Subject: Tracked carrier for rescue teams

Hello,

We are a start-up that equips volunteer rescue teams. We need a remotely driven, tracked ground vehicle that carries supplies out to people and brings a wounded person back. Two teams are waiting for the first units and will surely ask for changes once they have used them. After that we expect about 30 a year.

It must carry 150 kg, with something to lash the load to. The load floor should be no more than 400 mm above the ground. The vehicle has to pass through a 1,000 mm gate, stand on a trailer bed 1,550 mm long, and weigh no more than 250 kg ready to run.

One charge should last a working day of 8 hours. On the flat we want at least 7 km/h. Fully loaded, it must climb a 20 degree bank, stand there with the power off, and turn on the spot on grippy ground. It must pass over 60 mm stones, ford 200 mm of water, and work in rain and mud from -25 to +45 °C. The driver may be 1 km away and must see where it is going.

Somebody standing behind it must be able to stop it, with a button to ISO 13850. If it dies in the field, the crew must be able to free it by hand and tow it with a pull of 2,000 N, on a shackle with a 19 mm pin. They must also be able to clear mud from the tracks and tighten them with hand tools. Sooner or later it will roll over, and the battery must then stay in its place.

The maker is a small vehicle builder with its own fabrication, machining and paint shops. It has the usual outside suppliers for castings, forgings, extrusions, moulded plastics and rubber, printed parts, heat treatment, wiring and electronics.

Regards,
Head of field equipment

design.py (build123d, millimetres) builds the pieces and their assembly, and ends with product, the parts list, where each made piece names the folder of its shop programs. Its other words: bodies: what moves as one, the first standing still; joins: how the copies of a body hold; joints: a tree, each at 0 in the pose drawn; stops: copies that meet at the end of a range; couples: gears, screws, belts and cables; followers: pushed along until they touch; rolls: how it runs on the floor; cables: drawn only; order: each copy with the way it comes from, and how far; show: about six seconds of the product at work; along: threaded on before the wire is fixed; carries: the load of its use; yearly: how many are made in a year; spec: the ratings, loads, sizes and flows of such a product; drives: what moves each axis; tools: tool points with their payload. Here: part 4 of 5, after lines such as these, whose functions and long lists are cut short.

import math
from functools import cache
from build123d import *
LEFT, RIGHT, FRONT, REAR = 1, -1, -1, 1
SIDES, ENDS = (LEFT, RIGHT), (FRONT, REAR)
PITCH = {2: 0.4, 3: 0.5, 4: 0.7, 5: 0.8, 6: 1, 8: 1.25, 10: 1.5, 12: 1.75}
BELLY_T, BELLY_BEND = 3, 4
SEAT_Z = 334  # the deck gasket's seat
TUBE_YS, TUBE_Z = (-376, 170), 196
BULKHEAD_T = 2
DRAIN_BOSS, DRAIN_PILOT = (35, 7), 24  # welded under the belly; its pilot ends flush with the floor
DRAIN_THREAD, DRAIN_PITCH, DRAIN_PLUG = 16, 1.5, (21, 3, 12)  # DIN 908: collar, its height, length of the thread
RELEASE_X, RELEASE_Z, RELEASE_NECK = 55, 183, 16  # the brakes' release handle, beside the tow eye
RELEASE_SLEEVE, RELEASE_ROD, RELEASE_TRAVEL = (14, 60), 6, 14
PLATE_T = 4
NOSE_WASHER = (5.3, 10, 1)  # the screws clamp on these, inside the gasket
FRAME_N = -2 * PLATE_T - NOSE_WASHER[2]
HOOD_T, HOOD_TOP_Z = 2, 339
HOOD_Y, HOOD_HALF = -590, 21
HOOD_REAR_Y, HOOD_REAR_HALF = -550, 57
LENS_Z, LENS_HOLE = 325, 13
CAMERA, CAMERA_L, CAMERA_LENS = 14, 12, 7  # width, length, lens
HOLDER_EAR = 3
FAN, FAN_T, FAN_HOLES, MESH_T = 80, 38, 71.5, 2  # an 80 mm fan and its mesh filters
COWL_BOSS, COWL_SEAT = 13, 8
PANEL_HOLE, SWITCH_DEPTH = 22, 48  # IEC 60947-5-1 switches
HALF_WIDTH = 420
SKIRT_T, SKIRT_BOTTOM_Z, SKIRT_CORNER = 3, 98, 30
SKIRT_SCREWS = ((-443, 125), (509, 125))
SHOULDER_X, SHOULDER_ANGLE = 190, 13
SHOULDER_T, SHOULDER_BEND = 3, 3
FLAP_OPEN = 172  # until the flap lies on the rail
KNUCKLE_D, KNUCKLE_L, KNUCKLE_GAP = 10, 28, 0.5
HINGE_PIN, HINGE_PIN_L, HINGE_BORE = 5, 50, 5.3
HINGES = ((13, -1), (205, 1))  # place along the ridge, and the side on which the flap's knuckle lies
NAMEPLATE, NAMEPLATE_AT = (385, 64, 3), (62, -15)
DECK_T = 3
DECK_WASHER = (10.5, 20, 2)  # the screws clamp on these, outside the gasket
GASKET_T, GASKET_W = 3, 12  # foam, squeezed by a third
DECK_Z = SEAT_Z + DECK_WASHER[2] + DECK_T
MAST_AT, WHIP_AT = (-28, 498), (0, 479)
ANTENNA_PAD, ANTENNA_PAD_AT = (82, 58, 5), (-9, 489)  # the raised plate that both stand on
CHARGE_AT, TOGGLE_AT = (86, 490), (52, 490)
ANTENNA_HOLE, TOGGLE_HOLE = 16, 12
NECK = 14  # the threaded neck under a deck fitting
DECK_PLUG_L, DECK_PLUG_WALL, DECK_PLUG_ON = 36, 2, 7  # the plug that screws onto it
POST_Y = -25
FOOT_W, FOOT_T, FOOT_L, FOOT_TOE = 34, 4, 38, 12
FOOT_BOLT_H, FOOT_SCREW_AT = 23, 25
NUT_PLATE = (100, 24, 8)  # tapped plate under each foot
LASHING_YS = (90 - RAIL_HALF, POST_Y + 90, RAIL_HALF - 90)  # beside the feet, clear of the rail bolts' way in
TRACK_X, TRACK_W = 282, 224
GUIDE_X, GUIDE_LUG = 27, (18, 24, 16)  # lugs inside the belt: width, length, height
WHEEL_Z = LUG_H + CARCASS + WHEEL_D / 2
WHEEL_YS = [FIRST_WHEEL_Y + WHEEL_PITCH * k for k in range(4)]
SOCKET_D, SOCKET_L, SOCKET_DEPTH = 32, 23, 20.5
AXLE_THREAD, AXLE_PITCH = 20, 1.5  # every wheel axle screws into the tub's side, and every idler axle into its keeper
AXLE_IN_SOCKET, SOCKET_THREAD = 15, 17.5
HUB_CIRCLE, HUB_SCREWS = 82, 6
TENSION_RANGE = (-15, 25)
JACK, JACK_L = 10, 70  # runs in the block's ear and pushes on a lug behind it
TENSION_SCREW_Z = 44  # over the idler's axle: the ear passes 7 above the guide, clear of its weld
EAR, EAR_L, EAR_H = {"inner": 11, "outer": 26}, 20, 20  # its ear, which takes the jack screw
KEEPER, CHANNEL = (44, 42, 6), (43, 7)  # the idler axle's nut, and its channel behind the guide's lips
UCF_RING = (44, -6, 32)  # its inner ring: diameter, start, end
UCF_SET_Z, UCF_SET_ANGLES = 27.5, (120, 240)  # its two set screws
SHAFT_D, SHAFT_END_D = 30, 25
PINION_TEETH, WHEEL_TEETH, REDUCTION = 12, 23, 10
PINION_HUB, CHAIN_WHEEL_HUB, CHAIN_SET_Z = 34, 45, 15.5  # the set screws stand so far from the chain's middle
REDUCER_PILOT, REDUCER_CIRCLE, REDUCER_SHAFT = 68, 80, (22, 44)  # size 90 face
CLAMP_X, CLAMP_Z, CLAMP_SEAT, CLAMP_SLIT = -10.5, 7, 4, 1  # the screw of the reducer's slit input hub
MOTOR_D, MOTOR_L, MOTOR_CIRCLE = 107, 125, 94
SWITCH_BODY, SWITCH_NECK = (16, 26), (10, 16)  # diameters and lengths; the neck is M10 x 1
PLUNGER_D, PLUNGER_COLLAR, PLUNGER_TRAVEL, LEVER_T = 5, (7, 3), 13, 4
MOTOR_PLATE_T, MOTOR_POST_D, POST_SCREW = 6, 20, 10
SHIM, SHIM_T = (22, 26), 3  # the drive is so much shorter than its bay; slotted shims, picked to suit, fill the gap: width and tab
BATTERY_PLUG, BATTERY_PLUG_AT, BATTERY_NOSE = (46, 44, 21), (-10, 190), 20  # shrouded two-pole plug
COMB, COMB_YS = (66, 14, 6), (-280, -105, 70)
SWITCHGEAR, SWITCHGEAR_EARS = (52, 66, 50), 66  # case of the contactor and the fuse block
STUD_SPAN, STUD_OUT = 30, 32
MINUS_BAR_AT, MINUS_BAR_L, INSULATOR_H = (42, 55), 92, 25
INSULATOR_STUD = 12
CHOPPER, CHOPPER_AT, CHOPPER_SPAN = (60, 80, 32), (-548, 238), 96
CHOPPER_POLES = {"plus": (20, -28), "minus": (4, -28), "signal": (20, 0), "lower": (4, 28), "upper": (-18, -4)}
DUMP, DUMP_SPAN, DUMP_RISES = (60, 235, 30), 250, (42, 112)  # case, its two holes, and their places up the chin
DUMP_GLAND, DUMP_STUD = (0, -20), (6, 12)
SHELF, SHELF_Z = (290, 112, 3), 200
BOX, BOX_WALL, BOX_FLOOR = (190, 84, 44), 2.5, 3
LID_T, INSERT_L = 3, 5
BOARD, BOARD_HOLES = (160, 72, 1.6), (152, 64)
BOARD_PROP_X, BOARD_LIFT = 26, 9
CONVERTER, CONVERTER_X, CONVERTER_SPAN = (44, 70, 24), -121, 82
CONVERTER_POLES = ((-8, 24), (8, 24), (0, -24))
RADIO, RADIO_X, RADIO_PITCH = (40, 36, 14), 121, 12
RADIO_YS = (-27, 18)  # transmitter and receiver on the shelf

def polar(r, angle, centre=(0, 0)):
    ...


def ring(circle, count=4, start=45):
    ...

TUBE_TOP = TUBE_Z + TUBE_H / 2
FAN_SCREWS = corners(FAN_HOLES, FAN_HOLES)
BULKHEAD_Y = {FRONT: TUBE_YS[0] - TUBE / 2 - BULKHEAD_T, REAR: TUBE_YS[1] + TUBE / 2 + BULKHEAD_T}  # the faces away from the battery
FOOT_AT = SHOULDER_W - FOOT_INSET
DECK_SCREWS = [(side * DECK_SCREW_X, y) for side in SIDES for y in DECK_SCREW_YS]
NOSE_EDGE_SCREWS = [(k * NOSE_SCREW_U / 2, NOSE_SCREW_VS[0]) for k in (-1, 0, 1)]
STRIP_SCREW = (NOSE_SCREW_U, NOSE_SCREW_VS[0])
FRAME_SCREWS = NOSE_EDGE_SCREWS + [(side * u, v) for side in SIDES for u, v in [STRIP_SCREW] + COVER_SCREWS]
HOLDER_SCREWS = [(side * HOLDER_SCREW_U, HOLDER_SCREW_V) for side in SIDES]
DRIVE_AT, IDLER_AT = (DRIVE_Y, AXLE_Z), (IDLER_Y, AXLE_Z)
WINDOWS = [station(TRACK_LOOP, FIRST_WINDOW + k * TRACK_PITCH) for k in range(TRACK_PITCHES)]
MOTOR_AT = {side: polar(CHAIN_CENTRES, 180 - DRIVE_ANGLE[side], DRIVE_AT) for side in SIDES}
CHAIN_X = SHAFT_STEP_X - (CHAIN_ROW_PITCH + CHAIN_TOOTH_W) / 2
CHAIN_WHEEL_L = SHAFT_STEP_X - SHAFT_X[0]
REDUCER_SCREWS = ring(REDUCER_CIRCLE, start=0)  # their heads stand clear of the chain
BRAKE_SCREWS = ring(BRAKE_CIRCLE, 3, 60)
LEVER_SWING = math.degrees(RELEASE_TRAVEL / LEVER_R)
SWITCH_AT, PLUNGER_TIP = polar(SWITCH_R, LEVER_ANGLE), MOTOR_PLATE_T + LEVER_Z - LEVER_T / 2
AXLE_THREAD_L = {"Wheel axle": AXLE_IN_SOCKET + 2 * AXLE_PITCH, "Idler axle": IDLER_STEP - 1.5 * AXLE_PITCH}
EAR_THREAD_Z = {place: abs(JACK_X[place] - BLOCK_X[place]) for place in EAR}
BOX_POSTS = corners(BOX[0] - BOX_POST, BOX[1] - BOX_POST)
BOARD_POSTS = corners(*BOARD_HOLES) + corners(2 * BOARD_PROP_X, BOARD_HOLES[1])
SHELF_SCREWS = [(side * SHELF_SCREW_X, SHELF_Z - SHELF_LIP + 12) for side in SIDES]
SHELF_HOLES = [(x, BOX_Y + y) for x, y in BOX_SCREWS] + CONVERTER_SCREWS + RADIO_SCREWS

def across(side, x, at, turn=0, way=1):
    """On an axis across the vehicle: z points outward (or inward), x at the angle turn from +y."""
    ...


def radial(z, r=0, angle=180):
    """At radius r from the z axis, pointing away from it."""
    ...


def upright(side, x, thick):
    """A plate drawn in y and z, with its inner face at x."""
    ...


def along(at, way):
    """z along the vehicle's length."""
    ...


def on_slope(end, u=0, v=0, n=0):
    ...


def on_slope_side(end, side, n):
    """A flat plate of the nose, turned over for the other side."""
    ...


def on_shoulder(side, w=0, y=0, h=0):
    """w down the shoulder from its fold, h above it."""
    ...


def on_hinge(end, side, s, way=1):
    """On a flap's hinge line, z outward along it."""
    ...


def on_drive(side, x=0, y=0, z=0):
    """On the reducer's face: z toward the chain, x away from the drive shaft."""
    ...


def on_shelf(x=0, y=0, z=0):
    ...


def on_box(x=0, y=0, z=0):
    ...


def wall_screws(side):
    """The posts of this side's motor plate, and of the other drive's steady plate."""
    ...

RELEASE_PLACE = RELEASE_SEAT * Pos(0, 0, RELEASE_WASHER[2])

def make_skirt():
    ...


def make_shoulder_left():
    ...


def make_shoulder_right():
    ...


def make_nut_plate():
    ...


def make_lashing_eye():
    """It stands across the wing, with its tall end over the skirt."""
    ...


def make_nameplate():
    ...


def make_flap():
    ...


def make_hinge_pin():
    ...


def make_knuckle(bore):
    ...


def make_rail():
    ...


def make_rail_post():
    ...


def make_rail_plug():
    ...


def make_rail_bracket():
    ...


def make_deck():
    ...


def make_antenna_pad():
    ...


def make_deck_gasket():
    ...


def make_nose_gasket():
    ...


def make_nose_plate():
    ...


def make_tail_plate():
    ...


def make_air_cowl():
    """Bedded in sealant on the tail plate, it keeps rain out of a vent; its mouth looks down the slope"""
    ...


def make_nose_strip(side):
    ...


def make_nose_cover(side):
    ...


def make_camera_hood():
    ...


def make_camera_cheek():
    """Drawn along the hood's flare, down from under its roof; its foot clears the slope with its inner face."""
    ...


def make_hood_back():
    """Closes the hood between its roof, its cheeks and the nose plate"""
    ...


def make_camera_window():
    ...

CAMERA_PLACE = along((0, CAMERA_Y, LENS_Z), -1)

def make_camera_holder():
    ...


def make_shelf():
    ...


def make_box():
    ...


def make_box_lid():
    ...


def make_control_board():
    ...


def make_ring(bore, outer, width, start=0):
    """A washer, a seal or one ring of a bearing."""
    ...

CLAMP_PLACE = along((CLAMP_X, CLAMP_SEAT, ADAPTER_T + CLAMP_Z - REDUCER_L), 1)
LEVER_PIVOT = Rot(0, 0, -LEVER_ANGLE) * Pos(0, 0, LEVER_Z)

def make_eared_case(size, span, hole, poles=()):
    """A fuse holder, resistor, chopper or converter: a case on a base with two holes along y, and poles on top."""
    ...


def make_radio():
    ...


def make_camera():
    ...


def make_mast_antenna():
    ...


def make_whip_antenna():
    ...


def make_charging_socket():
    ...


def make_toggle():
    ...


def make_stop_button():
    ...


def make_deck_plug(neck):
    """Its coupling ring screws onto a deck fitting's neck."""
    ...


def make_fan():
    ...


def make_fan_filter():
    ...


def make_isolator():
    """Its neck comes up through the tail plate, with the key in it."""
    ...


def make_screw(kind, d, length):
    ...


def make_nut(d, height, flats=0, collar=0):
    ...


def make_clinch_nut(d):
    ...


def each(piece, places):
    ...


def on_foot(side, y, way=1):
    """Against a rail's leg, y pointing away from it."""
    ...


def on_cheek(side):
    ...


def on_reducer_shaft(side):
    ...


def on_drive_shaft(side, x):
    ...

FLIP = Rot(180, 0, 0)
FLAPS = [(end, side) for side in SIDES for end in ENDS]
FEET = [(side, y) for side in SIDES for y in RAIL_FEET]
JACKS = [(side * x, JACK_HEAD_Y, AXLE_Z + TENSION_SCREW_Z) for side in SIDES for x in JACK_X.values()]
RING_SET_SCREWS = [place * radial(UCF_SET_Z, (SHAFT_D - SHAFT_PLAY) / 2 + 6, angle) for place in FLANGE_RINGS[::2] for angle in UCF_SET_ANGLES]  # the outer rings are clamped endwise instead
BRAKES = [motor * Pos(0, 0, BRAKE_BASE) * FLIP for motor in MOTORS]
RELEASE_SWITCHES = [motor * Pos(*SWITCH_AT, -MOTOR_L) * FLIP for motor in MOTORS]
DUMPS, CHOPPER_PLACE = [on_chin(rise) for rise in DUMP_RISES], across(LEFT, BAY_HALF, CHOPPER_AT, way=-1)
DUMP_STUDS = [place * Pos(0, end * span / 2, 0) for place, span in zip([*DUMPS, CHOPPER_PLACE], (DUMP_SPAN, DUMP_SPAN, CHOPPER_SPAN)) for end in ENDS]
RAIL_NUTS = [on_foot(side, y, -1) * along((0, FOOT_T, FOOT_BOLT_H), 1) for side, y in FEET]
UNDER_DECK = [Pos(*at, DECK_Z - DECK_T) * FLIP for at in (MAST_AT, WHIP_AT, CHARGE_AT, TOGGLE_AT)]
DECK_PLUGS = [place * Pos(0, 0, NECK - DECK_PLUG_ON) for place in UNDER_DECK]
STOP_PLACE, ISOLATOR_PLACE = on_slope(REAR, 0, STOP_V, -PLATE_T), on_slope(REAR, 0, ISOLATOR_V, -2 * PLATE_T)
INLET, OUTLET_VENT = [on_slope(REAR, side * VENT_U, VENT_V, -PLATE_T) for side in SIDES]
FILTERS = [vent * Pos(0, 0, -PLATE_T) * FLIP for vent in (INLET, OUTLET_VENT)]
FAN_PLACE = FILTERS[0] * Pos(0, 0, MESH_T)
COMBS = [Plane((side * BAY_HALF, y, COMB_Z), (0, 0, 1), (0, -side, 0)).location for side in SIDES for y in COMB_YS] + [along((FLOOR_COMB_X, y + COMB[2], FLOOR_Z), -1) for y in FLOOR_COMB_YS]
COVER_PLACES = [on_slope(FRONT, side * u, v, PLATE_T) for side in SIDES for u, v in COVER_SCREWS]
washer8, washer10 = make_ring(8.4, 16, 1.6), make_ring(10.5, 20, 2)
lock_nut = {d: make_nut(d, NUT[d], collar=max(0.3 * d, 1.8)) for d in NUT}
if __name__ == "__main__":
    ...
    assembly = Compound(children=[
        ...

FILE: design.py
        *each(make_eared_case(DUMP, DUMP_SPAN, DUMP_STUD[0], [DUMP_GLAND]), DUMPS),  # Brake resistor
        CHOPPER_PLACE * make_eared_case(CHOPPER, CHOPPER_SPAN, DUMP_STUD[0], CHOPPER_POLES.values()),  # Brake chopper-1
        *each(lock_nut[DUMP_STUD[0]], [stud * Pos(0, 0, 3) for stud in DUMP_STUDS]),  # Chopper nut
        on_shelf() * make_shelf(),  # Shelf-1
        *each(make_clinch_nut(6), [along((x, BULKHEAD_Y[FRONT] - SHELF[2], z), -1) for x, z in SHELF_SCREWS]),  # Shelf nut
        *each(make_screw("ISO4762", 6, 10), [along((x, BULKHEAD_Y[FRONT] + BULKHEAD_T, z), 1) for x, z in SHELF_SCREWS]),  # Shelf screw
        *each(make_clinch_nut(4), [on_shelf(*at, -SHELF[2]) * FLIP for at in SHELF_HOLES]),  # Unit nut
        *each(make_screw("ISO4762", 4, 10), [on_shelf(*at, 3 if k < 4 else 2) for k, at in enumerate(SHELF_HOLES)]),  # Unit screw
        on_shelf(CONVERTER_X) * make_eared_case(CONVERTER, CONVERTER_SPAN, 4, CONVERTER_POLES),  # Converter-1
        on_shelf(RADIO_X, RADIO_YS[0]) * make_radio(),  # Video transmitter-1
        on_shelf(RADIO_X, RADIO_YS[1]) * make_radio(),  # Receiver-1
        on_box() * make_box(),  # Electronics box-1
        *each(make_ring(3, 4, INSERT_L, -INSERT_L), [on_box(*at, BOARD_LIFT) for at in BOARD_POSTS] + [on_box(*at, BOX[2]) for at in BOX_POSTS]),  # Insert
        on_box(z=BOARD_LIFT) * make_control_board(),  # Control board-1
        *each(make_screw("ISO4762", 3, 6), [on_box(*at, BOARD_LIFT + BOARD[2]) for at in BOARD_POSTS]),  # Board screw
        on_box(z=BOX[2]) * make_box_lid(),  # Box lid-1
        *each(make_screw("ISO4762", 3, 8), [on_box(*at, BOX[2] + LID_T) for at in BOX_POSTS]),  # Lid screw

        *each(make_nose_gasket(), [on_slope(end, n=FRAME_N) for end in ENDS]),  # Nose gasket
        *each(make_ring(*NOSE_WASHER), [on_slope(end, *at, FRAME_N) for end in ENDS for at in FRAME_SCREWS]),  # Nose washer
        on_slope(FRONT, n=-2 * PLATE_T) * make_nose_plate(),  # Nose plate-1
        on_slope(REAR, n=-2 * PLATE_T) * make_tail_plate(),  # Tail plate-1
        on_slope(FRONT, n=-PLATE_T) * make_nose_strip(LEFT),  # Nose strip left-1
        on_slope(FRONT, n=-PLATE_T) * make_nose_strip(RIGHT),  # Nose strip right-1
        on_slope(FRONT) * make_nose_cover(LEFT),  # Nose cover left-1
        on_slope(FRONT) * make_nose_cover(RIGHT),  # Nose cover right-1
        *each(make_screw("ISO10642", 5, 12), [on_slope(FRONT, *at, -PLATE_T) for at in NOSE_EDGE_SCREWS] + [on_slope(REAR, *at, -PLATE_T) for at in FRAME_SCREWS]),  # Plate screw
        *each(make_screw("ISO10642", 5, 16), [on_slope(FRONT, side * STRIP_SCREW[0], STRIP_SCREW[1]) for side in SIDES]),  # Nose strip screw
        *each(make_screw("ISO10642", 5, 20), COVER_PLACES),  # Cover screw
        Pos(0, HOOD_Y, HOOD_TOP_Z) * make_camera_hood(),  # Camera hood-1
        along((0, HOOD_REAR_Y, HOOD_TOP_Z - HOOD_T), -1) * make_hood_back(),  # Hood back-1
        *each(make_camera_cheek(), [on_cheek(side) for side in SIDES]),  # Camera cheek
        along((0, HOOD_Y + HOOD_T, LENS_Z), 1) * make_camera_window(),  # Camera window-1
        on_slope(FRONT, n=-2 * PLATE_T) * make_camera_holder(),  # Camera holder-1
        CAMERA_PLACE * make_camera(),  # Camera-1
        *each(make_screw("ISO4762", 2, 6), [CAMERA_PLACE * across(side, CAMERA / 2 + HOLDER_EAR, (0, -CAMERA_L / 2)) for side in SIDES]),  # Camera screw
        *each(make_screw("ISO4762", 4, 8), [on_slope(FRONT, *at, -2 * PLATE_T - 4) * FLIP for at in HOLDER_SCREWS]),  # Camera holder screw
        STOP_PLACE * make_stop_button(),  # Stop button-1
        ISOLATOR_PLACE * make_isolator(),  # Isolator-1
        *each(make_nut(PANEL_HOLE, 6, 30), [STOP_PLACE * Pos(0, 0, -PLATE_T) * FLIP, ISOLATOR_PLACE * Pos(0, 0, PLATE_T)]),  # Switch nut
        *each(make_fan_filter(), FILTERS),  # Fan filter
        *each(make_air_cowl(), [INLET, OUTLET_VENT]),  # Air cowl
        FAN_PLACE * make_fan(),  # Fan-1
        *each(make_screw("ISO4762", 4, 60), [INLET * Pos(*at, COWL_SEAT) for at in FAN_SCREWS]),  # Fan screw
        *each(make_screw("ISO4762", 4, 20), [OUTLET_VENT * Pos(*at, COWL_SEAT) for at in FAN_SCREWS]),  # Cowl screw
        *each(lock_nut[4], [mesh * Pos(*at, MESH_T + depth) for mesh, depth in zip(FILTERS, (FAN_T, 0)) for at in FAN_SCREWS]),  # Cowl nut

        *each(make_skirt(), [upright(side, HALF_WIDTH - SKIRT_T, SKIRT_T) for side in SIDES]),  # Skirt
        *each(make_screw("ISO7380", 10, 20), [across(side, HALF_WIDTH, at) for side in SIDES for at in SKIRT_SCREWS]),  # Skirt screw
        Pos(SHOULDER_X, 0, SEAT_Z) * make_shoulder_left(),  # Shoulder left-1
        Pos(-SHOULDER_X, 0, SEAT_Z) * make_shoulder_right(),  # Shoulder right-1
        *each(make_nut_plate(), [on_shoulder(side, FOOT_AT, y, -SHOULDER_T - NUT_PLATE[2]) for side, y in FEET]),  # Nut plate
        *each(make_lashing_eye(), [on_shoulder(side, FOOT_AT, y) * Rot(0, 0, 90 - 90 * side) for side in SIDES for y in LASHING_YS]),  # Lashing eye
        on_shoulder(LEFT, *NAMEPLATE_AT) * make_nameplate(),  # Nameplate-1
        *each(make_flap(), [on_slope_side(end, side, -PLATE_T) for end, side in FLAPS]),  # Flap
        *each(make_knuckle(HINGE_PIN), [on_hinge(end, side, s - way * KNUCKLE_GAP / 2, -way) for end, side in FLAPS for s, way in HINGES]),  # Fixed knuckle
        *each(make_knuckle(HINGE_BORE), [on_hinge(end, side, s + way * KNUCKLE_GAP / 2, way) for end, side in FLAPS for s, way in HINGES]),  # Flap knuckle
        *each(make_hinge_pin(), [on_hinge(end, side, s - way * HINGE_PIN_L / 2, way) for end, side in FLAPS for s, way in HINGES]),  # Hinge pin

        Pos(0, 0, DECK_Z - DECK_T - GASKET_T) * make_deck_gasket(),  # Deck gasket-1
        *each(make_ring(*DECK_WASHER), [Pos(*at, SEAT_Z) for at in DECK_SCREWS]),  # Deck washer
        Pos(0, 0, DECK_Z - DECK_T) * make_deck(),  # Deck-1
        *each(make_screw("ISO4762", 10, 20), [Pos(*at, DECK_Z) for at in DECK_SCREWS]),  # Deck screw
        Pos(*ANTENNA_PAD_AT, DECK_Z) * make_antenna_pad(),  # Antenna pad-1
        Pos(*MAST_AT, DECK_Z + ANTENNA_PAD[2]) * make_mast_antenna(),  # Video antenna-1
        Pos(*WHIP_AT, DECK_Z + ANTENNA_PAD[2]) * make_whip_antenna(),  # Control antenna-1
        Pos(*CHARGE_AT, DECK_Z) * make_charging_socket(),  # Charging socket-1
        Pos(*TOGGLE_AT, DECK_Z) * make_toggle(),  # Enable switch-1
        *each(make_nut(ANTENNA_HOLE, 5, 22), UNDER_DECK[:3]),  # Bulkhead nut
        UNDER_DECK[3] * make_nut(TOGGLE_HOLE, 4, 17),  # Toggle nut-1
        *each(make_deck_plug(ANTENNA_HOLE), DECK_PLUGS[:2]),  # Antenna plug
        DECK_PLUGS[2] * make_deck_plug(ANTENNA_HOLE),  # Charging plug-1
        DECK_PLUGS[3] * make_deck_plug(TOGGLE_HOLE),  # Switch plug-1
        *each(make_rail(), [on_shoulder(side, FOOT_AT) for side in SIDES]),  # Rail
        *each(make_rail_post(), [on_shoulder(side, FOOT_AT, POST_Y) for side in SIDES]),  # Rail post
        *each(make_rail_plug(), [on_shoulder(side, FOOT_AT, y) for side, y in FEET]),  # Rail plug
        *each(make_rail_bracket(), [on_foot(side, y, way) for side, y in FEET for way in ENDS]),  # Rail bracket
        *each(make_screw("ISO4017", 8, 16), [on_foot(side, y, way) * Pos(0, FOOT_SCREW_AT, FOOT_T) for side, y in FEET for way in ENDS]),  # Foot screw
        *each(make_screw("ISO4017", 8, 45), [on_foot(side, y) * along((0, FOOT_T, FOOT_BOLT_H), 1) for side, y in FEET]),  # Rail bolt
        *each(washer8, RAIL_NUTS),  # Rail washer
        *each(lock_nut[8], [nut * Pos(0, 0, 1.6) for nut in RAIL_NUTS]),  # Rail nut
    ])


# The product
# Screws without a lock nut go in with thread-locking sealant, which also closes the tapped holes into the tub; the heat plates are bedded in it
STEEL, STRONG_STEEL, GREEN, ZINC = "mild steel S235", "structural steel S355", "#4a6340 paint", "zinc steel"
UP, DOWN, FORE, AFT, ACROSS = [0, 0, 1], [0, 0, -1], [0, -1, 0], [0, 1, 0], [1, 0, 0]
SIDE_NAME, END_NAME = {LEFT: "left", RIGHT: "right"}, {FRONT: "front", REAR: "rear"}


def made(name, material=STEEL, finish=GREEN, **more):
    return {name: {"folder": name.lower().replace(" ", "_"), "material": material, "finish": finish, **more}}


def bought(name, what, finish=None, material=None, grams=None, threads=None, **more):
    given = {"bought": what, "finish": finish, "material": material, "grams": grams, "threads": threads, **more}
    return {name: {key: value for key, value in given.items() if value}}


def thread(d, start, end, male=False, pitch=None):
    return {"male": male, "d": d, "pitch": pitch or PITCH[d], "from": list(start), "to": list(end)}


def fine_thread(start, end, male=False):
    return thread(AXLE_THREAD, (0, 0, start), (0, 0, end), male, AXLE_PITCH)


def plug_thread(d):
    return [thread(d, (0, 0, 0), (0, 0, DECK_PLUG_ON + 1), pitch=1)]


def neck_thread(d, pad=0):
    return [thread(d, (0, 0, -pad - DECK_T / 2), (0, 0, -pad - DECK_T - NECK), True, 1)]


def set_screw_threads(bore, hub, z, angles=(180,)):
    return [thread(6, (*polar(hub / 2, angle), z), (*polar(bore / 2, angle), z)) for angle in angles]


def stud_threads(xs):
    return [thread(8, (x, SWITCHGEAR[1] / 2, STUD_OUT), (x, SWITCHGEAR[1] / 2 + 15, STUD_OUT), True) for x in xs]


def some(name, count=1, group=0):
    """The names of one group of copies: the left side's are the first."""
    return [f"{name}-{group * count + k + 1}" for k in range(count)]


def one(name, index=0):
    return f"{name}-{index + 1}"


def bearing(name, index):
    return [one(name, index), one(f"{name} ring", index)]


def joined(how, others, to):
    return [[other, to, how] for other in others]


def scaled(way, length):
    return [round(c * length, 4) + 0.0 for c in way]


def direction(place, length=1):
    return scaled((place * Pos(0, 0, 1)).position - place.position, length)


def put(names, way=None, travel=None, **more):
    return {"put": [names] if isinstance(names, str) else names, **({"from": list(way), "travel": travel} if way else {}), **more}


def group(name, *steps):
    return {"group": name, "steps": list(steps)}


MOTOR_UNIT = "brushless motor 48 V 1.8 kW 4400 rpm with ribbed case, keyed shaft, Hall sensors and thermistor"
REDUCER_UNIT = "planetary gearbox size 90, ratio 10, 100 N m rated, 200 at a stop, keyed clamp hub, taper roller output bearings for 5 kN at the middle of the shaft"
BRAKE_UNIT, BEARING_UNIT = "spring-applied brake size 06, 6 N m, coil 12 V 20 W, with release lever", "piloted flange bearing unit UCFC206"
RELEASE_UNIT = "sealed twist-lock T-handle with twin Bowden cables and adjusters"
SWITCH_UNIT = "plunger switch M10 x 1, 12 V 10 A, forced open when pressed, 13 mm travel"
CHAIN_UNIT = "duplex roller chain ISO 606 08B-2, self-lubricating with oil-filled bushes, 46 links with a connecting link"
STANDARD = {
    "ISO4762": {"Bearing screw": "M10x20", "Bearing bolt": "M10x30", "Sprocket screw": "M8x35", "Strip screw": "M6x70", "Input clamp screw": "M5x12", "Guard screw": "M5x8",
                "Reducer screw": "M6x16", "Motor screw": "M5x20", "Brake screw": "M4x45", "Controller screw": "M5x8", "Panel screw": "M6x14", "Switchgear screw": "M5x14",
                "Holder screw": "M4x12", "Terminal screw": "M6x12", "Shelf screw": "M6x10", "Unit screw": "M4x10", "Board screw": "M3x6", "Lid screw": "M3x8",
                "Camera screw": "M2x6", "Camera holder screw": "M4x8", "Fan screw": "M4x60", "Cowl screw": "M4x20"},
    "ISO7380": {"Heat plate screw": "M5x8"},
    "ISO4017": {"Wall screw": "M10x20", "Beam screw": "M10x20", "Axle screw": "M10x20", "Idler screw": "M12x20", "Shaft screw": "M12x20", "Post screw": "M10x20", "Chain jack": "M8x35"},
    "ISO4026": {"Chain wheel set screw": "M6x10", "Pinion set screw": "M6x6", "Bearing set screw": "M6x6"},
    "ISO10511": {"Bearing nut": "M10", "Strip nut": "M6", "Strap nut": "M8", "Chopper nut": "M6", "Bar nut": "M6", "Cowl nut": "M4"},
    "ISO4032": {"Terminal nut": "M8", "Chain jack nut": "M8"},
    "ISO7089": {"Sprocket washer": "M8", "Beam washer": "M10", "Deck washer": "M10", "Nose washer": "M5", "Post washer": "M10"},
    "CLINCH": {"Shelf nut": "M6", "Unit nut": "M4"},
    "INSERT": {"Insert": "M3x5"},
    "BEARING": {"Wheel bearing": "6204", "Wheel bearing ring": "6204", "Idler bearing": "6205", "Idler bearing ring": "6205"},  # all with rubber seals, 2RS, and C3 clearance for their tight seats
}
PAINTED_SCREWS = {"Plate screw": "ISO10642 M5x12", "Nose strip screw": "ISO10642 M5x16", "Cover screw": "ISO10642 M5x20", "Foot screw": "ISO4017 M8x16",
                  "Rail bolt": "ISO4017 M8x45", "Rail washer": "ISO7089 M8", "Rail nut": "ISO10511 M8"}
LOADED = ["Belly", "Tub side left", "Tub side right", "Cross tube", "Track beam", "Deck"]
PAINTED = ["Front bulkhead", "Rear bulkhead", "Tube cap", "Deck rail", "Cross member", "Nose frame", "Tail frame",
           "Bearing pad", "Tension guide", "Tension lug", "Tow eye", "Battery tray", "Skirt boss", "Nose plate", "Tail plate", "Nose strip left", "Nose strip right",
           "Nose cover left", "Nose cover right", "Camera hood", "Camera cheek", "Hood back", "Skirt", "Shoulder left", "Shoulder right", "Nut plate", "Nameplate", "Flap", "Fixed knuckle",
           "Antenna pad", "Flap knuckle", "Rail", "Rail post", "Rail plug", "Rail bracket", "Lashing eye"]

pieces = {}

for entry in [
    *[made(name, STRONG_STEEL) for name in LOADED],
    *[made(name) for name in PAINTED],
    *[made(name, "steel C45", ZINC) for name in ("Drive shaft", "Drive hub", "Idler hub", "Sprocket sleeve")],
    *[made(name, "steel C45", ZINC, threads=[fine_thread(0, length, True)]) for name, length in AXLE_THREAD_L.items()],
    made("Axle socket", threads=[fine_thread(SOCKET_L, SOCKET_L - SOCKET_THREAD)]),
    made("Drain boss", threads=[thread(DRAIN_THREAD, (0, 0, -DRAIN_BOSS[1]), (0, 0, BELLY_T), pitch=DRAIN_PITCH)]),
    made("Steady plate", STEEL, ZINC, threads=[thread(SWITCH_NECK[0], (*SWITCH_AT, 0), (*SWITCH_AT, MOTOR_PLATE_T), pitch=1)]),
    made("Keeper", STRONG_STEEL, ZINC, threads=[fine_thread(0, KEEPER[2])]),
    *[made(name, STEEL, ZINC) for name in ("Wheel spacer", "Idler spacer", "Shaft spacer", "Motor plate", "Chain lug", "Motor post", "Steady post", "Chain guard")],
    *[made(name, "foam", "black rubber") for name in ("Deck gasket", "Nose gasket", "Strap pad")],  # closed-cell EPDM, self-adhesive
    *[made(name, "rubber EPDM", "black rubber") for name in ("Battery pad", "Battery buffer", "Cable comb")],
    *[made(name, "PA12", "dark grey plastic") for name in ("Electronics box", "Box lid", "Camera holder")],
    *[made(name, "copper", "copper") for name in ("Plus bar", "Minus bar")],
    *[made(f"{place.title()} block", STEEL, ZINC, threads=[thread(JACK, (-EAR_L / 2, TENSION_SCREW_Z, z), (EAR_L / 2, TENSION_SCREW_Z, z))]) for place, z in EAR_THREAD_Z.items()],
    made("Battery strap", STRONG_STEEL, ZINC),
    made("Sprocket", "HDPE", "#dc9f62 plastic"),
    made("Slide strip", "HDPE", "black plastic"),
    made("Road wheel", "aluminium 6061-T6", "#6b4f2a paint"),
    made("Air cowl", "PA12", "#2f3d2c plastic"),
    made("Tyre", "rubber NR", "#4a3820 rubber"),
    made("Heat plate", "aluminium 6061-T6", "aluminium"),
    made("Shelf", "aluminium 5052-H32", "aluminium"),
    made("Power panel", "phenolic laminate", "#7a4a22 plastic"),
    made("Camera window", "PC", "clear"),
    made("Control board", "FR4", "green plastic"),
    *[bought(name, f"{standard} {size}") for standard, sizes in STANDARD.items() for name, size in sizes.items()],
    *[bought(name, what, GREEN) for name, what in PAINTED_SCREWS.items()],
    bought("Deck screw", "ISO4762 M10x20", "blackened steel"),
    bought("Skirt screw", "ISO7380 M10x20", "blackened steel"),
    bought("Axle washer", "large washer DIN 440, 10.5 x 34 x 3", ZINC, "steel"),
    *[bought(name, "large washer DIN 440, 13.5 x 44 x 4", ZINC, "steel") for name in ("Idler washer", "Shaft washer")],
    bought("Wall washer", "bonded sealing washer, 10.5 x 20 x 2", ZINC, "steel"),
    bought("Drain washer", "sealing washer DIN 7603, copper, 16 x 20 x 1.5", "copper", "copper"),
    bought("Drain plug", "screw plug DIN 908 M16 x 1.5", ZINC, "steel", threads=[thread(DRAIN_THREAD, (0, 0, 0), (0, 0, -DRAIN_PLUG[2]), True, DRAIN_PITCH)]),
    bought("Post shim", "pack of slotted shims for M10, 1.5 to 4.5 in steps of 0.1", "stainless steel", "stainless steel"),
    bought("Jack screw", "socket screw M10 x 70, threaded to the head, with a nylon locking strip", ZINC, "steel", threads=[thread(JACK, (0, 0, 0), (0, 0, -JACK_L), True)]),
    bought("Circlip", "circlip DIN 472, 47 x 1.75", "stainless steel", "stainless spring steel 301", flexible=True),
    bought("Brake clip", "circlip DIN 471, 15 x 1", "blackened steel", "spring steel", flexible=True),
    bought("Hinge pin", "half-length grooved pin ISO 8741, 5 x 50", "stainless steel", "stainless steel"),
    bought("Strap stud", "weld stud ISO 13918 M8 x 16", "steel", STEEL, threads=[thread(8, (0, 0, 0), (0, 0, 16), True)]),
    bought("Chopper stud", "weld stud ISO 13918 M6 x 12", "steel", STEEL, threads=[thread(DUMP_STUD[0], (0, 0, 1.5), (0, 0, DUMP_STUD[1]), True)]),
    bought("Hub key", "parallel key DIN 6885 A 8 x 7 x 45", "steel", "steel C45"),
    bought("Chain wheel key", "parallel key DIN 6885 A 8 x 7 x 56", "steel", "steel C45"),
    bought("Pinion key", "parallel key DIN 6885 A 6 x 6 x 36", "steel", "steel C45"),
    bought("Motor key", "parallel key DIN 6885 A 4 x 4 x 22", "steel", "steel C45"),
    bought("Brake key", "parallel key DIN 6885 A 5 x 5 x 16", "steel", "steel C45"),
    bought("Shaft seal", "lip seal DIN 3760 30 x 47 x 7", "black rubber", "rubber NBR", 14),
    bought("Flange bearing", BEARING_UNIT, "#2f5f9e paint", "cast iron", 1100),
    bought("Flange bearing ring", BEARING_UNIT, "steel", "steel", 180, set_screw_threads(SHAFT_D, UCF_RING[0], UCF_SET_Z, UCF_SET_ANGLES)),
    bought("Track", "snowmobile track belt, 224 wide, 43 pitches of 64, with cross rods and steel clips", "#242426 rubber", "rubber", 9000),
    bought("Left chain", CHAIN_UNIT, "blackened steel", "steel", 790),
    bought("Right chain", CHAIN_UNIT, "blackened steel", "steel", 790),
    bought("Chain wheel", "chain sprocket 08B-2, 23 teeth, on a long weld-on hub, bore 25 with keyway", "blackened steel", "steel C45", threads=set_screw_threads(SHAFT_END_D, CHAIN_WHEEL_HUB, -CHAIN_SET_Z)),
    bought("Pinion", "chain sprocket 08B-2, 12 hardened teeth, bore 22 with keyway", "blackened steel", "steel C45", threads=set_screw_threads(REDUCER_SHAFT[0], PINION_HUB, CHAIN_SET_Z)),
    bought("Reducer", REDUCER_UNIT, "aluminium", "steel", 2400, [thread(6, (*at, 0), (*at, -12)) for at in REDUCER_SCREWS]),
    bought("Reducer output", REDUCER_UNIT, "steel", "steel", 650),
    bought("Reducer input", REDUCER_UNIT, "steel", "steel", 150, [thread(5, *[(CLAMP_X, y, CLAMP_PLACE.position.Z) for y in (-CLAMP_SLIT / 2, -10)])]),
    bought("Motor", MOTOR_UNIT, "black paint", "steel", 3400,
           [thread(5, (*at, 0), (*at, -12)) for at in ring(MOTOR_CIRCLE)] + [thread(4, (*at, -MOTOR_L), (*at, 12 - MOTOR_L)) for at in BRAKE_SCREWS]),
    bought("Motor rotor", MOTOR_UNIT, "steel", "steel", 1400),
    bought("Brake", BRAKE_UNIT, ZINC, "steel", 750),
    bought("Brake lever", BRAKE_UNIT, ZINC, "steel", 50),
    bought("Brake disc", BRAKE_UNIT, "steel", "steel", 100),
    bought("Release switch", SWITCH_UNIT, "brass", "brass", 25, [thread(SWITCH_NECK[0], (0, 0, 0), (0, 0, SWITCH_NECK[1]), True, 1)]),
    bought("Release plunger", SWITCH_UNIT, "stainless steel", "stainless steel", 5),
    bought("Release sleeve", RELEASE_UNIT, "stainless steel", "stainless steel", 70, [thread(RELEASE_NECK, (0, 0, 0), (0, 0, -NECK), True, 1)]),
    bought("Release handle", RELEASE_UNIT, "#c0281e plastic", "stainless steel", 40),
    bought("Release washer", "bonded sealing washer, 16.7 x 24 x 1.5", ZINC, "steel"),
    bought("Release nut", "panel nut M16 x 1", "steel", "brass", threads=[thread(RELEASE_NECK, (0, 0, 0), (0, 0, 5), pitch=1)]),
    bought("Battery plug", "keyed two-pole battery plug 120 A, shrouded", "#77797c plastic", "PC V0", 90),
    bought("Battery", "LiFePO4 battery pack 51.2 V 100 Ah with protection board, charge counter, thermistors, a shrouded power socket, a fused charging port and an isolated RS-485 port", "#23272b plastic", "ABS", 38000),
    bought("Motor controller", "brushless motor controller 48 V 45 A, 110 A in the phases, four-quadrant, with a proportional regenerative brake input and thermistor input", "aluminium", "aluminium", 650),
    bought("Contactor", "contactor 48 V 125 A, coil 12 V 8 W", "black plastic", "PBT-GF30 V0", 380, stud_threads((-STUD_SPAN / 2, STUD_SPAN / 2))),
    bought("Fuse block", "fuse block with three 50 A 80 V fuses", "black plastic", "PBT-GF30 V0", 190, stud_threads((STUD_SPAN / 2,))),
    bought("Main fuse", "fuse 125 A 80 V in its holder", "black plastic", "PBT-GF30 V0", 90),
    bought("Converter fuse", "fuse 5 A 80 V in its holder", "black plastic", "PBT-GF30 V0", 20),
    bought("Precharge resistor", "resistor 100 ohm 35 W, aluminium clad", "brass", "aluminium", 15),
    bought("Brake chopper", "brake chopper 48 V 50 A, switching at 56 V, with bus voltage and overheat outputs", "aluminium", "aluminium", 260),
    bought("Brake resistor", "braking resistor 3 ohm 400 W, 1100 W for 45 s, aluminium clad, IP65, with thermal switch", "aluminium", "aluminium", 850),
    bought("Insulator", "standoff insulator M6 x 25", "#b02a20 plastic", "PBT-GF30 V0", 18, [thread(6, (0, 0, 0), (0, 0, -INSULATOR_STUD), True), thread(6, (0, 0, INSULATOR_H), (0, 0, INSULATOR_H - 11))]),
    bought("Converter", "DC-DC converter 48 V to 12 V 10 A, input to 72 V", "aluminium", "aluminium", 220),
    bought("Video transmitter", "video transmitter module 12 V 5 W with text overlay", "aluminium", "aluminium", 45),
    bought("Receiver", "radio control receiver module 5 V with return telemetry", "black plastic", "ABS", 20),
    bought("Camera", "video camera module 14 x 14, 12 V 1 W", "black plastic", "ABS", 5,
           [thread(2, (side * CAMERA / 2, 0, -CAMERA_L / 2), (side * (CAMERA / 2 - 4), 0, -CAMERA_L / 2)) for side in SIDES]),
    bought("Grommet", "oval rubber grommet 70 x 20", "black rubber", "rubber EPDM"),
    bought("Video antenna", "rod antenna with gooseneck and sealed N bulkhead socket", "#1c1c1e plastic", "glass fibre", 260, neck_thread(ANTENNA_HOLE, ANTENNA_PAD[2])),
    bought("Control antenna", "blade antenna with sealed N bulkhead socket", "#2c2c30 plastic", "spring steel", 130, neck_thread(ANTENNA_HOLE, ANTENNA_PAD[2])),
    bought("Charging socket", "sealed charging socket 60 V 20 A with screw cap", "#2f3d2c paint", "aluminium", 50, neck_thread(ANTENNA_HOLE)),
    bought("Enable switch", "sealed toggle switch 12 V 5 A", "chrome", "brass", 35, neck_thread(TOGGLE_HOLE)),
    bought("Stop button", "sealed latching emergency stop button 22 mm, 10 A", "#c0281e plastic", "PA6", 60, [thread(PANEL_HOLE, (0, 0, 0), (0, 0, -16), True, 1)]),
    bought("Isolator", "battery sealed isolator switch 80 V 200 A with key", "#c0281e plastic", "PBT-GF30 V0", 220, [thread(PANEL_HOLE, (0, 0, 0), (0, 0, 16), True, 1)]),
    bought("Bulkhead nut", "panel nut M16 x 1", "steel", "brass", threads=[thread(ANTENNA_HOLE, (0, 0, 0), (0, 0, 5), pitch=1)]),
    bought("Toggle nut", "panel nut M12 x 1", "steel", "brass", threads=[thread(TOGGLE_HOLE, (0, 0, 0), (0, 0, 4), pitch=1)]),
    bought("Fan", "fan 80 x 80 x 38, 12 V 8 W, 130 m3/h, IP68", "black plastic", "PBT-GF30 V0", 170),
    bought("Fan filter", "stainless mesh filter for an 80 mm fan", "stainless steel", "stainless steel", 15),
    bought("Antenna plug", "N plug for coaxial cable", "chrome", "brass", 30, plug_thread(ANTENNA_HOLE)),
    bought("Charging plug", "keyed circular plug M16, two poles, 20 A", "black plastic", "PA6", 20, plug_thread(ANTENNA_HOLE)),
    bought("Switch plug", "keyed circular plug M12, two poles, 4 A", "black plastic", "PA6", 12, plug_thread(TOGGLE_HOLE)),
    bought("Switch nut", "panel nut M22 x 1", "black plastic", "PA6", threads=[thread(PANEL_HOLE, (0, 0, 0), (0, 0, 6), pitch=1)]),
]:
    pieces |= entry

bodies, joints, joins, stops, couples, followers, drives = {"hull": []}, [], [], [], [], [], []
RATIO = REDUCTION * WHEEL_TEETH / PINION_TEETH  # 19.2: 7.9 km/h, and with 365 kg a 20 degree bank at the rated torque
# One brake alone holds 1250 N at the track, which is 365 kg on that bank
MOTOR_TORQUE, MOTOR_RPM, EFFICIENCY = (3.9, 9), 4400, 0.93
WALLS = ("Tub side left-1", "Tub side right-1")
NOSE_OUT, TAIL_OUT = [direction(on_slope(end)) for end in ENDS]


def hinge(name, parts, at, axis, on="hull", **more):
    bodies[name] = parts
    joints.append({"name": name, "type": "hinge", "on": on, "moves": name, "at": list(at), "axis": list(axis), **more})


class Side:
    """One side of the vehicle. Each method lists the bodies, joints and joins of a unit, and gives the steps that put it in."""

    def __init__(self, side):
        self.side, self.k, self.name = side, SIDES.index(side), SIDE_NAME[side]
        self.out, self.inward = [side, 0, 0], [-side, 0, 0]

    def the(self, name):
        return one(name, self.k)

    def my(self, name, count):
        return some(name, count, self.k)

    def sprocket_parts(self, n):
        return [one("Sprocket", 2 * self.k + n)], *[some(f"Sprocket {part}", HUB_SCREWS, 2 * self.k + n) for part in ("sleeve", "washer", "screw")]

    def tub(self):
        the, my, tubes = self.the, self.my, some("Cross tube", 2)
        outside, lug = my("Axle socket", 4) + [the("Deck rail"), the("Bearing pad"), the("Tension guide")], my("Tension lug", 2)[0]
        inside = ["Belly-1", "Front bulkhead-1", "Rear bulkhead-1", *tubes, *some("Cross member", 3), "Nose frame-1", "Tail frame-1"]
        joins.extend(joined("weld", [*outside, *inside, lug], WALLS[self.k]))  # MIG seams
        joins.extend([part, tube, "weld"] for name in ("Tube cap", "Strap stud") for part, tube in zip(my(name, 2), tubes))
        return [put(outside, self.out, 260), put([lug, *my("Tube cap", 2)], self.out, 260)]

    def shaft(self):
        the, my, s, out, side = self.the, self.my, self.name, self.out, self.side
        turning = [the(name) for name in ("Drive shaft", "Hub key", "Chain wheel key", "Drive hub", "Shaft spacer", "Shaft washer", "Shaft screw", "Chain wheel", "Chain wheel set screw")]
        hinge(f"{s} sprocket", turning + sum(self.sprocket_parts(0), []) + my("Flange bearing ring", 2) + my("Bearing set screw", 2), (side * TRACK_X, *DRIVE_AT), ACROSS)
        joins.extend([[the("Shaft seal"), the("Bearing pad"), "press"]] + joined("press", [the("Hub key"), the("Chain wheel key")], the("Drive shaft")))
        key_way, up_and_out = direction(on_drive_shaft(side, 0) * radial(0, angle=0)), [[0, -120, 0], [0, 0, 240]]
        return [
            put(the("Shaft seal"), out, 260), put(bearing("Flange bearing", 2 * self.k), out, 260), put(my("Bearing screw", 4), out, 260),
            group(f"{s} drive shaft", put(the("Drive shaft")), put(the("Hub key"), key_way, 20), put(the("Drive hub"), out, 170)),
            put(f"@{s} drive shaft", out, 320), *[put(one("Bearing set screw", i), direction(RING_SET_SCREWS[i]), 260) for i in (2 * self.k, 2 * self.k + 1)],
            put(the("Chain wheel key"), path=[scaled(key_way, 8), *up_and_out]), put(the("Chain wheel"), path=[[-side * (CHAIN_WHEEL_L + 5), 0, 0], *up_and_out]),
            put(the("Chain wheel set screw"), path=[scaled(key_way, -30), *up_and_out])]

    def drive(self):
        the, my, s, out, inward, side = self.the, self.my, self.name, self.out, self.inward, self.side
        chain = f"{s.title()} chain-1"
        hinge(f"{s} reducer", [the("Reducer output"), the("Pinion key"), the("Pinion"), the("Pinion set screw")], (side * CHAIN_X, *MOTOR_AT[side]), ACROSS)
        hinge(f"{s} rotor", [the("Motor rotor"), the("Reducer input"), the("Input clamp screw"), the("Motor key"), the("Brake key"), the("Brake disc"), the("Brake clip")], (0, *MOTOR_AT[side]), ACROSS)
        couples.append({"follows": f"{s} reducer", "drive": f"{s} sprocket", "between": [the("Pinion"), the("Chain wheel")], "belt": chain})
        couples.append({"follows": f"{s} rotor", "drive": f"{s} reducer", "ratio": REDUCTION, "between": [the("Reducer input"), the("Reducer output")], "unit": True})
        rated, peak = [round(torque * RATIO * EFFICIENCY) for torque in MOTOR_TORQUE]
        drives.append({"joint": f"{s} sprocket", "by": [the("Motor"), the("Motor rotor")], "rated": rated, "peak": peak, "speed": round(6 * MOTOR_RPM / RATIO), "brake": True})
        joins.extend([[the("Brake key"), the("Motor rotor"), "press"], [the("Brake clip"), the("Motor rotor"), "snap"], [the("Pinion key"), the("Reducer output"), "press"]])
        joins.extend([[the("Motor key"), the("Motor rotor"), "press"], [the("Reducer input"), the("Motor rotor"), "clamp"], [the("Chain lug"), the("Motor plate"), "weld"]])
        pivot = BRAKES[self.k] * LEVER_PIVOT
        hinge(f"{s} brake lever", [the("Brake lever")], pivot.position, direction(pivot * Rot(-90, 0, 0)))
        couples.append({"follows": f"{s} brake lever", "drive": "brake release", "ratio": LEVER_SWING / RELEASE_TRAVEL, "cable": True})
        switch, plunger = f"{s} release switch", the("Release plunger")
        bodies[switch] = [plunger]
        joints.append({"name": switch, "type": "slide", "on": "hull", "moves": switch, "at": list(RELEASE_SWITCHES[self.k].position), "axis": out, "range": [0, PLUNGER_TRAVEL]})
        stops.extend({"joint": switch, "at": end, "between": [plunger, the("Release switch")]} for end in (0, PLUNGER_TRAVEL))
        followers.append({"joint": switch, "between": [plunger, the("Brake lever")], "toward": -1})
        key_way, along_chain = [direction(place * radial(0, angle=0)) for place in (on_reducer_shaft(side), on_drive(side))]
        washers, screws, seals, wall_screws = [my(name, 5) for name in ("Post washer", "Post screw", "Wall washer", "Wall screw")]
        return [
            group(f"{s} drive", put(the("Motor plate")), put(the("Chain lug"), out, 20), put(my("Motor post", 3), out, 20), put(washers[:3], inward, 30), put(screws[:3], inward, 30),
                  group(f"{s} chain jack", put(the("Chain jack")), put(the("Chain jack nut"), scaled(along_chain, -1), 30)), put(f"@{s} chain jack", along_chain, 60),
                  put(the("Chain guard"), inward, 20), put(my("Guard screw", 2), inward, 20),
                  group(f"{s} gear motor", put([the("Reducer"), the("Reducer output"), the("Reducer input")]),
                        group(f"{s} motor", put([the("Motor"), the("Motor rotor")]), put([the("Motor key"), the("Brake key")], along_chain, 80)), put(f"@{s} motor", inward, 40),
                        put(my("Motor screw", 4), out, 140), put(the("Input clamp screw"), direction(on_drive(side) * CLAMP_PLACE), 70),
                        group(f"{s} steady plate", put(the("Steady plate")), put([the("Release switch"), plunger], out, 40)), put(f"@{s} steady plate", inward, 40),
                        put([the("Brake"), the("Brake disc"), the("Brake lever")], inward, 40), put([the("Brake clip"), *my("Brake screw", 3)], inward, 60),
                        put(my("Steady post", 2), inward, 50), put(washers[3:], out, 30),
                        *[put(screw, path=[scaled(out, 25), scaled(along_chain, way)]) for screw, way in zip(screws[3:], (40, -40))]),
                  put(f"@{s} gear motor", inward, 60), put(my("Reducer screw", 4), out, 60),
                  put(the("Pinion key"), path=[scaled(key_way, 8), scaled(out, 50)]), put(the("Pinion"), out, 50), put(the("Pinion set screw"), scaled(key_way, -1), 80)),
            put(f"@{s} drive", path=[scaled(inward, SHIM_T / 2), scaled(along_chain, 70 if side == LEFT else 115), [0, 0, 240]]),
            put(seals[:3], out, 260), put(wall_screws[:3], out, 260),  # these draw it to its own wall; the gap that is left at the other is measured and shimmed
            put(my("Post shim", 2), UP, 200), put(seals[3:], inward, 260), put(wall_screws[3:], inward, 260),
            put(chain, in_place="wound")]  # the chain is laid round its wheels open, closed by its link, and tensioned from inside: the jack first, then the five post screws

    def controller(self):
        return [
            group(f"{self.name} controller", put(self.the("Heat plate")), put(self.the("Motor controller"), self.inward, 20), put(self.my("Controller screw", 4), self.inward, 70)),
            put(f"@{self.name} controller", UP, 240), put(self.my("Heat plate screw", 4), self.out, 260)]

    def idler(self):
        the, my, s, out, inward, k = self.the, self.my, self.name, self.out, self.inward, self.k
        blocks, jacks, at = [the("Inner block"), the("Outer block")], my("Jack screw", 2), [self.side * TRACK_X, *IDLER_AT]
        bodies[f"{s} tensioner"] = [the("Idler axle"), the("Keeper"), *blocks, *my("Idler spacer", 2), *my("Idler bearing ring", 2), the("Idler washer"), the("Idler screw")]
        joints.append({"name": f"{s} tensioner", "type": "slide", "on": "hull", "moves": f"{s} tensioner", "at": at, "axis": AFT, "range": list(TENSION_RANGE)})
        stops.extend({"joint": f"{s} tensioner", "at": end, "between": [blocks[1], the("Track beam")]} for end in TENSION_RANGE)
        hinge(f"{s} idler", [the("Idler hub"), *sum(self.sprocket_parts(1), []), *my("Idler bearing", 2)], at, ACROSS, on=f"{s} tensioner")
        for n, jack in enumerate((f"{s} inner jack", f"{s} outer jack")):
            bodies[jack] = [jacks[n]]
            joints.append({"name": jack, "type": "screw", "on": f"{s} tensioner", "moves": jack, "at": list(JACKS[2 * k + n]), "axis": FORE, "pitch": PITCH[JACK],
                           "range": [end * 360 / PITCH[JACK] for end in TENSION_RANGE]})
        couples.append({"follows": f"{s} tensioner", "drive": f"{s} inner jack", "ratio": PITCH[JACK] / 360, "between": [blocks[0], jacks[0]]})
        couples.append({"follows": f"{s} outer jack", "drive": f"{s} tensioner", "ratio": 360 / PITCH[JACK], "between": [jacks[1], blocks[1]]})
        couples.append({"follows": f"{s} idler", "drive": f"{s} sprocket", "between": my("Sprocket", 2)[::-1], "belt": the("Track")})
        joins.extend(joined("press", my("Idler bearing", 2), the("Idler hub")))
        return [
            put(the("Keeper"), FORE, 240),
            group(f"{s} idler", put(the("Idler hub")), put(bearing("Idler bearing", 2 * k), inward, 30), put(the("Idler axle"), out, 200),
                  put(bearing("Idler bearing", 2 * k + 1), out, 120), put(my("Idler spacer", 2)[0], inward, 120), put(blocks[0], inward, 120)),
            put(f"@{s} idler", out, 260), put(jacks[0], FORE, 240)]

    def track(self):
        """The endless belt is laid round its two loose sprockets, and the three slide onto the hubs together, with the idler drawn back.
        That leaves 49 mm of slack, by which the upper run is lifted for the slide strip, and moved on until a window lies over each of its screws."""
        the, my, s, out = self.the, self.my, self.name, self.out
        sprockets = [self.sprocket_parts(n) for n in range(2)]
        shifts = [round(min((y - at for (at, z), _ in WINDOWS if z > TUBE_TOP), key=abs)) for y in TUBE_YS]
        for (sprocket,), sleeves, _, _ in sprockets:
            joins.extend(joined("press", sleeves, sprocket))
        return [
            group(f"{s} track", put(my("Sprocket", 2)), put(my("Sprocket sleeve", 2 * HUB_SCREWS), out, 30), put(the("Track"), in_place="wound")), put(f"@{s} track", out, 260),
            put(my("Sprocket washer", 2 * HUB_SCREWS), out, 170), put(my("Sprocket screw", 2 * HUB_SCREWS), out, 170),
            put(the("Slide strip"), out, 160, aside={the("Track"): [0, 0, GUIDE_LUG[2] + 2]}),
            *[put(screw, UP, 120, aside={the("Track"): [0, shift, 0]}) for screw, shift in zip(my("Strip screw", 2), shifts)], put(my("Strip nut", 2), path=[[0, 0, -20], scaled(out, 160)])]

    def road_wheel(self, n):
        w, name, out, inward = len(WHEEL_YS) * self.k + n, f"{self.name} road wheel {n + 1}", self.out, self.inward
        wheel, tyres, clips, spacers = one("Road wheel", w), *[some(part, 2, w) for part in ("Tyre", "Circlip", "Wheel spacer")]
        hinge(name, [wheel, *tyres, *clips, *some("Wheel bearing", 2, w)], (self.side * TRACK_X, WHEEL_YS[n], WHEEL_Z), ACROSS)
        couples.append({"follows": name, "drive": f"{self.name} sprocket", "between": [tyres[1], self.my("Sprocket", 2)[0]], "belt": self.the("Track")})
        joins.extend(joined("glue", tyres, wheel) + joined("press", some("Wheel bearing", 2, w), wheel) + joined("snap", clips, wheel))
        over_lugs = [scaled(out, AXLE_IN_SOCKET + 0.5), [0, -60 if WHEEL_YS[n] == WHEEL_YS[-1] else 80, 0], [0, 0, GUIDE_LUG[2] + 1], scaled(out, 240)]
        return [
            group(name, put(wheel), put(tyres[0], inward, 50), put(tyres[1], out, 50), put(bearing("Wheel bearing", 2 * w), inward, 60), put(clips[0], inward, 60), put(one("Wheel axle", w), out, 220),
                  put(bearing("Wheel bearing", 2 * w + 1), out, 100), put(clips[1], out, 100), put(spacers[0], inward, 100)),
            put(f"@{name}", path=over_lugs, aside={self.the("Track"): scaled(out, 5)}), put(spacers[1], out, 100)]

    def running_gear(self):
        the, my, s, out, inward = self.the, self.my, self.name, self.out, self.inward
        joins.extend(joined("weld", [my("Tension lug", 2)[1], *my("Skirt boss", 2)], the("Track beam")))
        return [
            *self.idler(), *self.track(), *[step for n in range(len(WHEEL_YS)) for step in self.road_wheel(n)],
            put([the("Shaft spacer"), my("Idler spacer", 2)[1]], out, 120), put(the("Outer block"), out, 60),
            group(f"{s} beam", put(the("Track beam")), put([my("Tension lug", 2)[1], *my("Skirt boss", 2)], out, 40),
                  put(bearing("Flange bearing", 2 * self.k + 1), inward, 50), put(my("Bearing bolt", 4), inward, 60), put(my("Bearing nut", 4), out, 40)),
            put(f"@{s} beam", out, 70), put([*my("Beam washer", 4), *my("Axle washer", 4), the("Idler washer"), the("Shaft washer")], out, 40),
            put([*my("Beam screw", 4), *my("Axle screw", 4), the("Idler screw"), the("Shaft screw")], out, 60),
            put(my("Jack screw", 2)[1], FORE, 240)]

    def flap(self, end):
        f, name, side = 2 * self.k + ENDS.index(end), f"{END_NAME[end]} {self.name} flap", self.side
        flap, knuckles, fixed, pins, lift = one("Flap", f), some("Flap knuckle", 2, f), some("Fixed knuckle", 2, f), some("Hinge pin", 2, f), direction(on_slope(end))
        axis = direction(on_hinge(end, side, 0), end * side)
        hinge(name, [flap, *knuckles], on_hinge(end, side, 100).position, axis, range=[0, FLAP_OPEN], holds_by="hand")
        stops.extend([{"joint": name, "at": 0, "between": [flap, self.the("Skirt")]}, {"joint": name, "at": FLAP_OPEN, "between": [flap, self.the("Rail")]}])
        joins.extend(joined("weld", fixed, f"Shoulder {self.name}-1") + joined("weld", knuckles, flap) + [[pin, knuckle, "press"] for pin, knuckle in zip(pins, fixed)])
        return [put(fixed, lift, 120), group(name, put(flap), put(knuckles, lift, 20)), put(f"@{name}", path=[scaled(Vector(lift).cross(Vector(axis)), 12), scaled(lift, 120)]),
                *[put(pin, path=[direction(on_hinge(end, side, 0, -way), 60), scaled(lift, 120)]) for pin, (_, way) in zip(pins, HINGES)]]

    def wing(self):
        the, my, shoulder, normal = self.the, self.my, f"Shoulder {self.name}-1", direction(on_shoulder(self.side))
        joins.extend(joined("weld", [the("Skirt"), *my("Nut plate", 3), *my("Lashing eye", 3)], shoulder))
        nameplate = [put("Nameplate-1", normal, 80)] if self.side == LEFT else []
        return [
            group(f"{self.name} wing", put(shoulder), put(my("Nut plate", 3), scaled(normal, -1), 80), put(my("Lashing eye", 3), normal, 80), put(the("Skirt"), self.out, 30), *nameplate, *self.flap(FRONT), *self.flap(REAR)),
            put(f"@{self.name} wing", self.out, 300), put(my("Skirt screw", 2), self.out, 40)]

    def rail(self):
        the, my, normal = self.the, self.my, direction(on_shoulder(self.side))
        joins.extend([[the("Rail post"), the("Rail"), "weld"], *[[plug, the(tube), "weld"] for plug, tube in zip(my("Rail plug", 3), ("Rail", "Rail post", "Rail"))]])
        return [
            put(my("Rail bracket", 6), normal, 100), put(my("Foot screw", 6), normal, 100),
            group(f"{self.name} rail", put(the("Rail")), put(the("Rail post"), scaled(normal, -1), 170), put(my("Rail plug", 3), scaled(normal, -1), 50)), put(f"@{self.name} rail", normal, 100),
            put(my("Rail bolt", 3), path=[[0, 60, 0], scaled(self.out, 100)]),
            *[put(my(name, 3), path=[[0, -20, 0], scaled(self.out, 60)]) for name in ("Rail washer", "Rail nut")]]


def both(unit):
    return [step for side in SIDES for step in unit(Side(side))]


joins += joined("weld", ["Front bulkhead-1", "Rear bulkhead-1", "Battery tray-1", "Tow eye-1", "Cross member-3", "Nose frame-1", "Tail frame-1", *some("Drain boss", 2)], "Belly-1")
joins += joined("weld", some("Chopper stud", 4), "Belly-1") + joined("weld", some("Chopper stud", 2, 2), WALLS[0]) + [["Antenna pad-1", "Deck-1", "weld"]]
joins += [["Nose frame-1", "Cross member-1", "weld"], ["Tail frame-1", "Cross member-2", "weld"]]  # closed seams, ground flush under the gaskets
joins += joined("weld", ["Camera hood-1", "Hood back-1", *some("Camera cheek", 2)], "Nose plate-1") + joined("weld", ["Hood back-1", *some("Camera cheek", 2)], "Camera hood-1")  # TIG seams
joins += joined("weld", some("Camera cheek", 2), "Hood back-1")
joins += [["Nose gasket-1", "Nose frame-1", "glue"], ["Nose gasket-2", "Tail frame-1", "glue"]] + joined("glue", ["Deck gasket-1", *some("Deck washer", len(DECK_SCREWS))], "Deck-1")
joins += [["Nameplate-1", "Shoulder left-1", "weld"], ["Camera window-1", "Camera hood-1", "glue"], ["Battery pad-1", "Battery tray-1", "glue"]]
joins += joined("glue", some("Air cowl", 2), "Tail plate-1")  # polyurethane sealant
joins += joined("press", some("Shelf nut", 2) + some("Unit nut", 8), "Shelf-1")
joins += joined("press", some("Insert", len(BOARD_POSTS + BOX_POSTS)), "Electronics box-1")  # knurled, and melted in
for k in range(2):
    joins += joined("glue", some("Cable comb", len(COMB_YS), k), WALLS[k]) + joined("glue", some("Strap pad", 2, k), one("Battery strap", k))
    joins += [[one("Battery buffer", k), one("Cross tube", k), "glue"]]
joins += joined("snap", some("Grommet", 3), "Front bulkhead-1") + joined("snap", some("Grommet", 3, 1), "Rear bulkhead-1")
WALL_COMBS, FLOOR_COMBS = some("Cable comb", 2 * len(COMB_YS)), some("Cable comb", len(COMBS))[2 * len(COMB_YS):]
joins += joined("glue", FLOOR_COMBS, "Belly-1") + [["Battery plug-1", "Battery-1", "press"]]

RELEASE_OUT, CHIN_IN = direction(RELEASE_PLACE), direction(DUMPS[0])
bodies["brake release"] = ["Release handle-1"]
joints.append({"name": "brake release", "type": "slide", "on": "hull", "moves": "brake release", "at": list(RELEASE_PLACE.position), "axis": RELEASE_OUT,
               "range": [0, RELEASE_TRAVEL], "holds_by": ["Release sleeve-1", "Release handle-1"]})
stops.extend({"joint": "brake release", "at": end, "between": ["Release handle-1", "Release sleeve-1"]} for end in (0, RELEASE_TRAVEL))

# Each weldment is painted before anything is screwed to it
order = [
    put("Belly-1"), put("Battery tray-1", UP, 150), put(some("Drain boss", 2), DOWN, 50), put(some("Chopper stud", 4), CHIN_IN, 100), put("Tow eye-1", AFT, 80),
    *[put(wall, [side, 0, 0], 20) for wall, side in zip(WALLS, SIDES)], put(some("Chopper stud", 2, 2), path=[[-60, 0, 0], [0, 0, 160]]), put(some("Cross tube", 2), ACROSS, 560),
    put(["Front bulkhead-1", "Rear bulkhead-1", *some("Strap stud", 4)], UP, 240), put(some("Cross member", 3), UP, 200),
    put("Nose frame-1", NOSE_OUT, 150), put("Tail frame-1", TAIL_OUT, 150), *both(Side.tub), put(some("Drain washer", 2), DOWN, 50), put(some("Drain plug", 2), DOWN, 50),
    put("Release washer-1", RELEASE_OUT, 80), put(["Release sleeve-1", "Release handle-1"], RELEASE_OUT, 80), put("Release nut-1", path=[scaled(RELEASE_OUT, -70), [0, -120, 0], [0, 0, 140]]),
    *both(Side.shaft), put(FLOOR_COMBS, UP, 240), *both(Side.drive),
    group("power panel", put("Power panel-1"), put(["Contactor-1", "Fuse block-1", "Main fuse-1", "Converter fuse-1", "Precharge resistor-1", *some("Insulator", 2)], AFT, 30),
          put(some("Switchgear screw", 6) + some("Holder screw", 4), AFT, 80), put("Plus bar-1", path=[[0, 0, 16], [0, 50, 0]]), put(some("Terminal nut", 3), path=[[0, 0, 18], [0, 50, 0]]),
          group("minus bar", put("Minus bar-1"), put(some("Terminal screw", 5)[1:4], AFT, 20), put(some("Bar nut", 3), FORE, 20)),
          put("@minus bar", AFT, 50), put(some("Terminal screw", 5)[::4], AFT, 50)),
    put("@power panel", UP, 240), put(some("Panel screw", 4), path=[[0, -55, 0], [0, 0, 240]]), *both(Side.controller),
    *[put(resistor, path=[scaled(CHIN_IN, 15), [0, back, 0], [0, 0, 220]]) for resistor, back in zip(some("Brake resistor", 2)[::-1], (175, 125))],
    put(some("Chopper nut", 4), path=[scaled(CHIN_IN, 50), [0, 130, 0], [0, 0, 200]]),
    put("Brake chopper-1", path=[[-15, 0, 0], [0, 90, 0], [0, 0, 160]]), put(some("Chopper nut", 2, 2), path=[[-60, 0, 0], [0, 90, 0], [0, 0, 160]]),
    group("electronics", put("Shelf-1"), put(some("Shelf nut", 2), FORE, 130), put(some("Unit nut", 8), DOWN, 60),
          group("box", put("Electronics box-1"), put(some("Insert", len(BOARD_POSTS + BOX_POSTS)), UP, 50)), put("@box", UP, 20), put(["Converter-1", "Video transmitter-1", "Receiver-1"], UP, 50),
          put(some("Unit screw", 8), UP, 60), put("Control board-1", UP, 50), put(some("Board screw", len(BOARD_POSTS)), UP, 50)),
    put("@electronics", UP, 200), put(some("Shelf screw", 2), path=[[0, 55, 0], [0, 0, 200]]),
    put(some("Grommet", 3), path=[[0, 15, 0], [0, 0, 40]]), put(some("Grommet", 3, 1), path=[[0, -15, 0], [0, 0, 40]]),
    put(["Battery pad-1", *some("Battery buffer", 2), *WALL_COMBS], UP, 240), put("Battery-1", UP, 240), put("Battery plug-1", path=[[0, BATTERY_NOSE + 2, 0], [0, 0, 50]]),
    *[group(f"strap {k + 1}", put(one("Battery strap", k)), put(some("Strap pad", 2, k), DOWN, 100)) for k in range(2)],
    put("@strap 1", UP, 130), put("@strap 2", UP, 130), put(some("Strap nut", 4), UP, 130),
    put("Box lid-1", UP, 110), put(some("Lid screw", 4), UP, 110),  # after the leads are plugged into the open box and laid in its notches
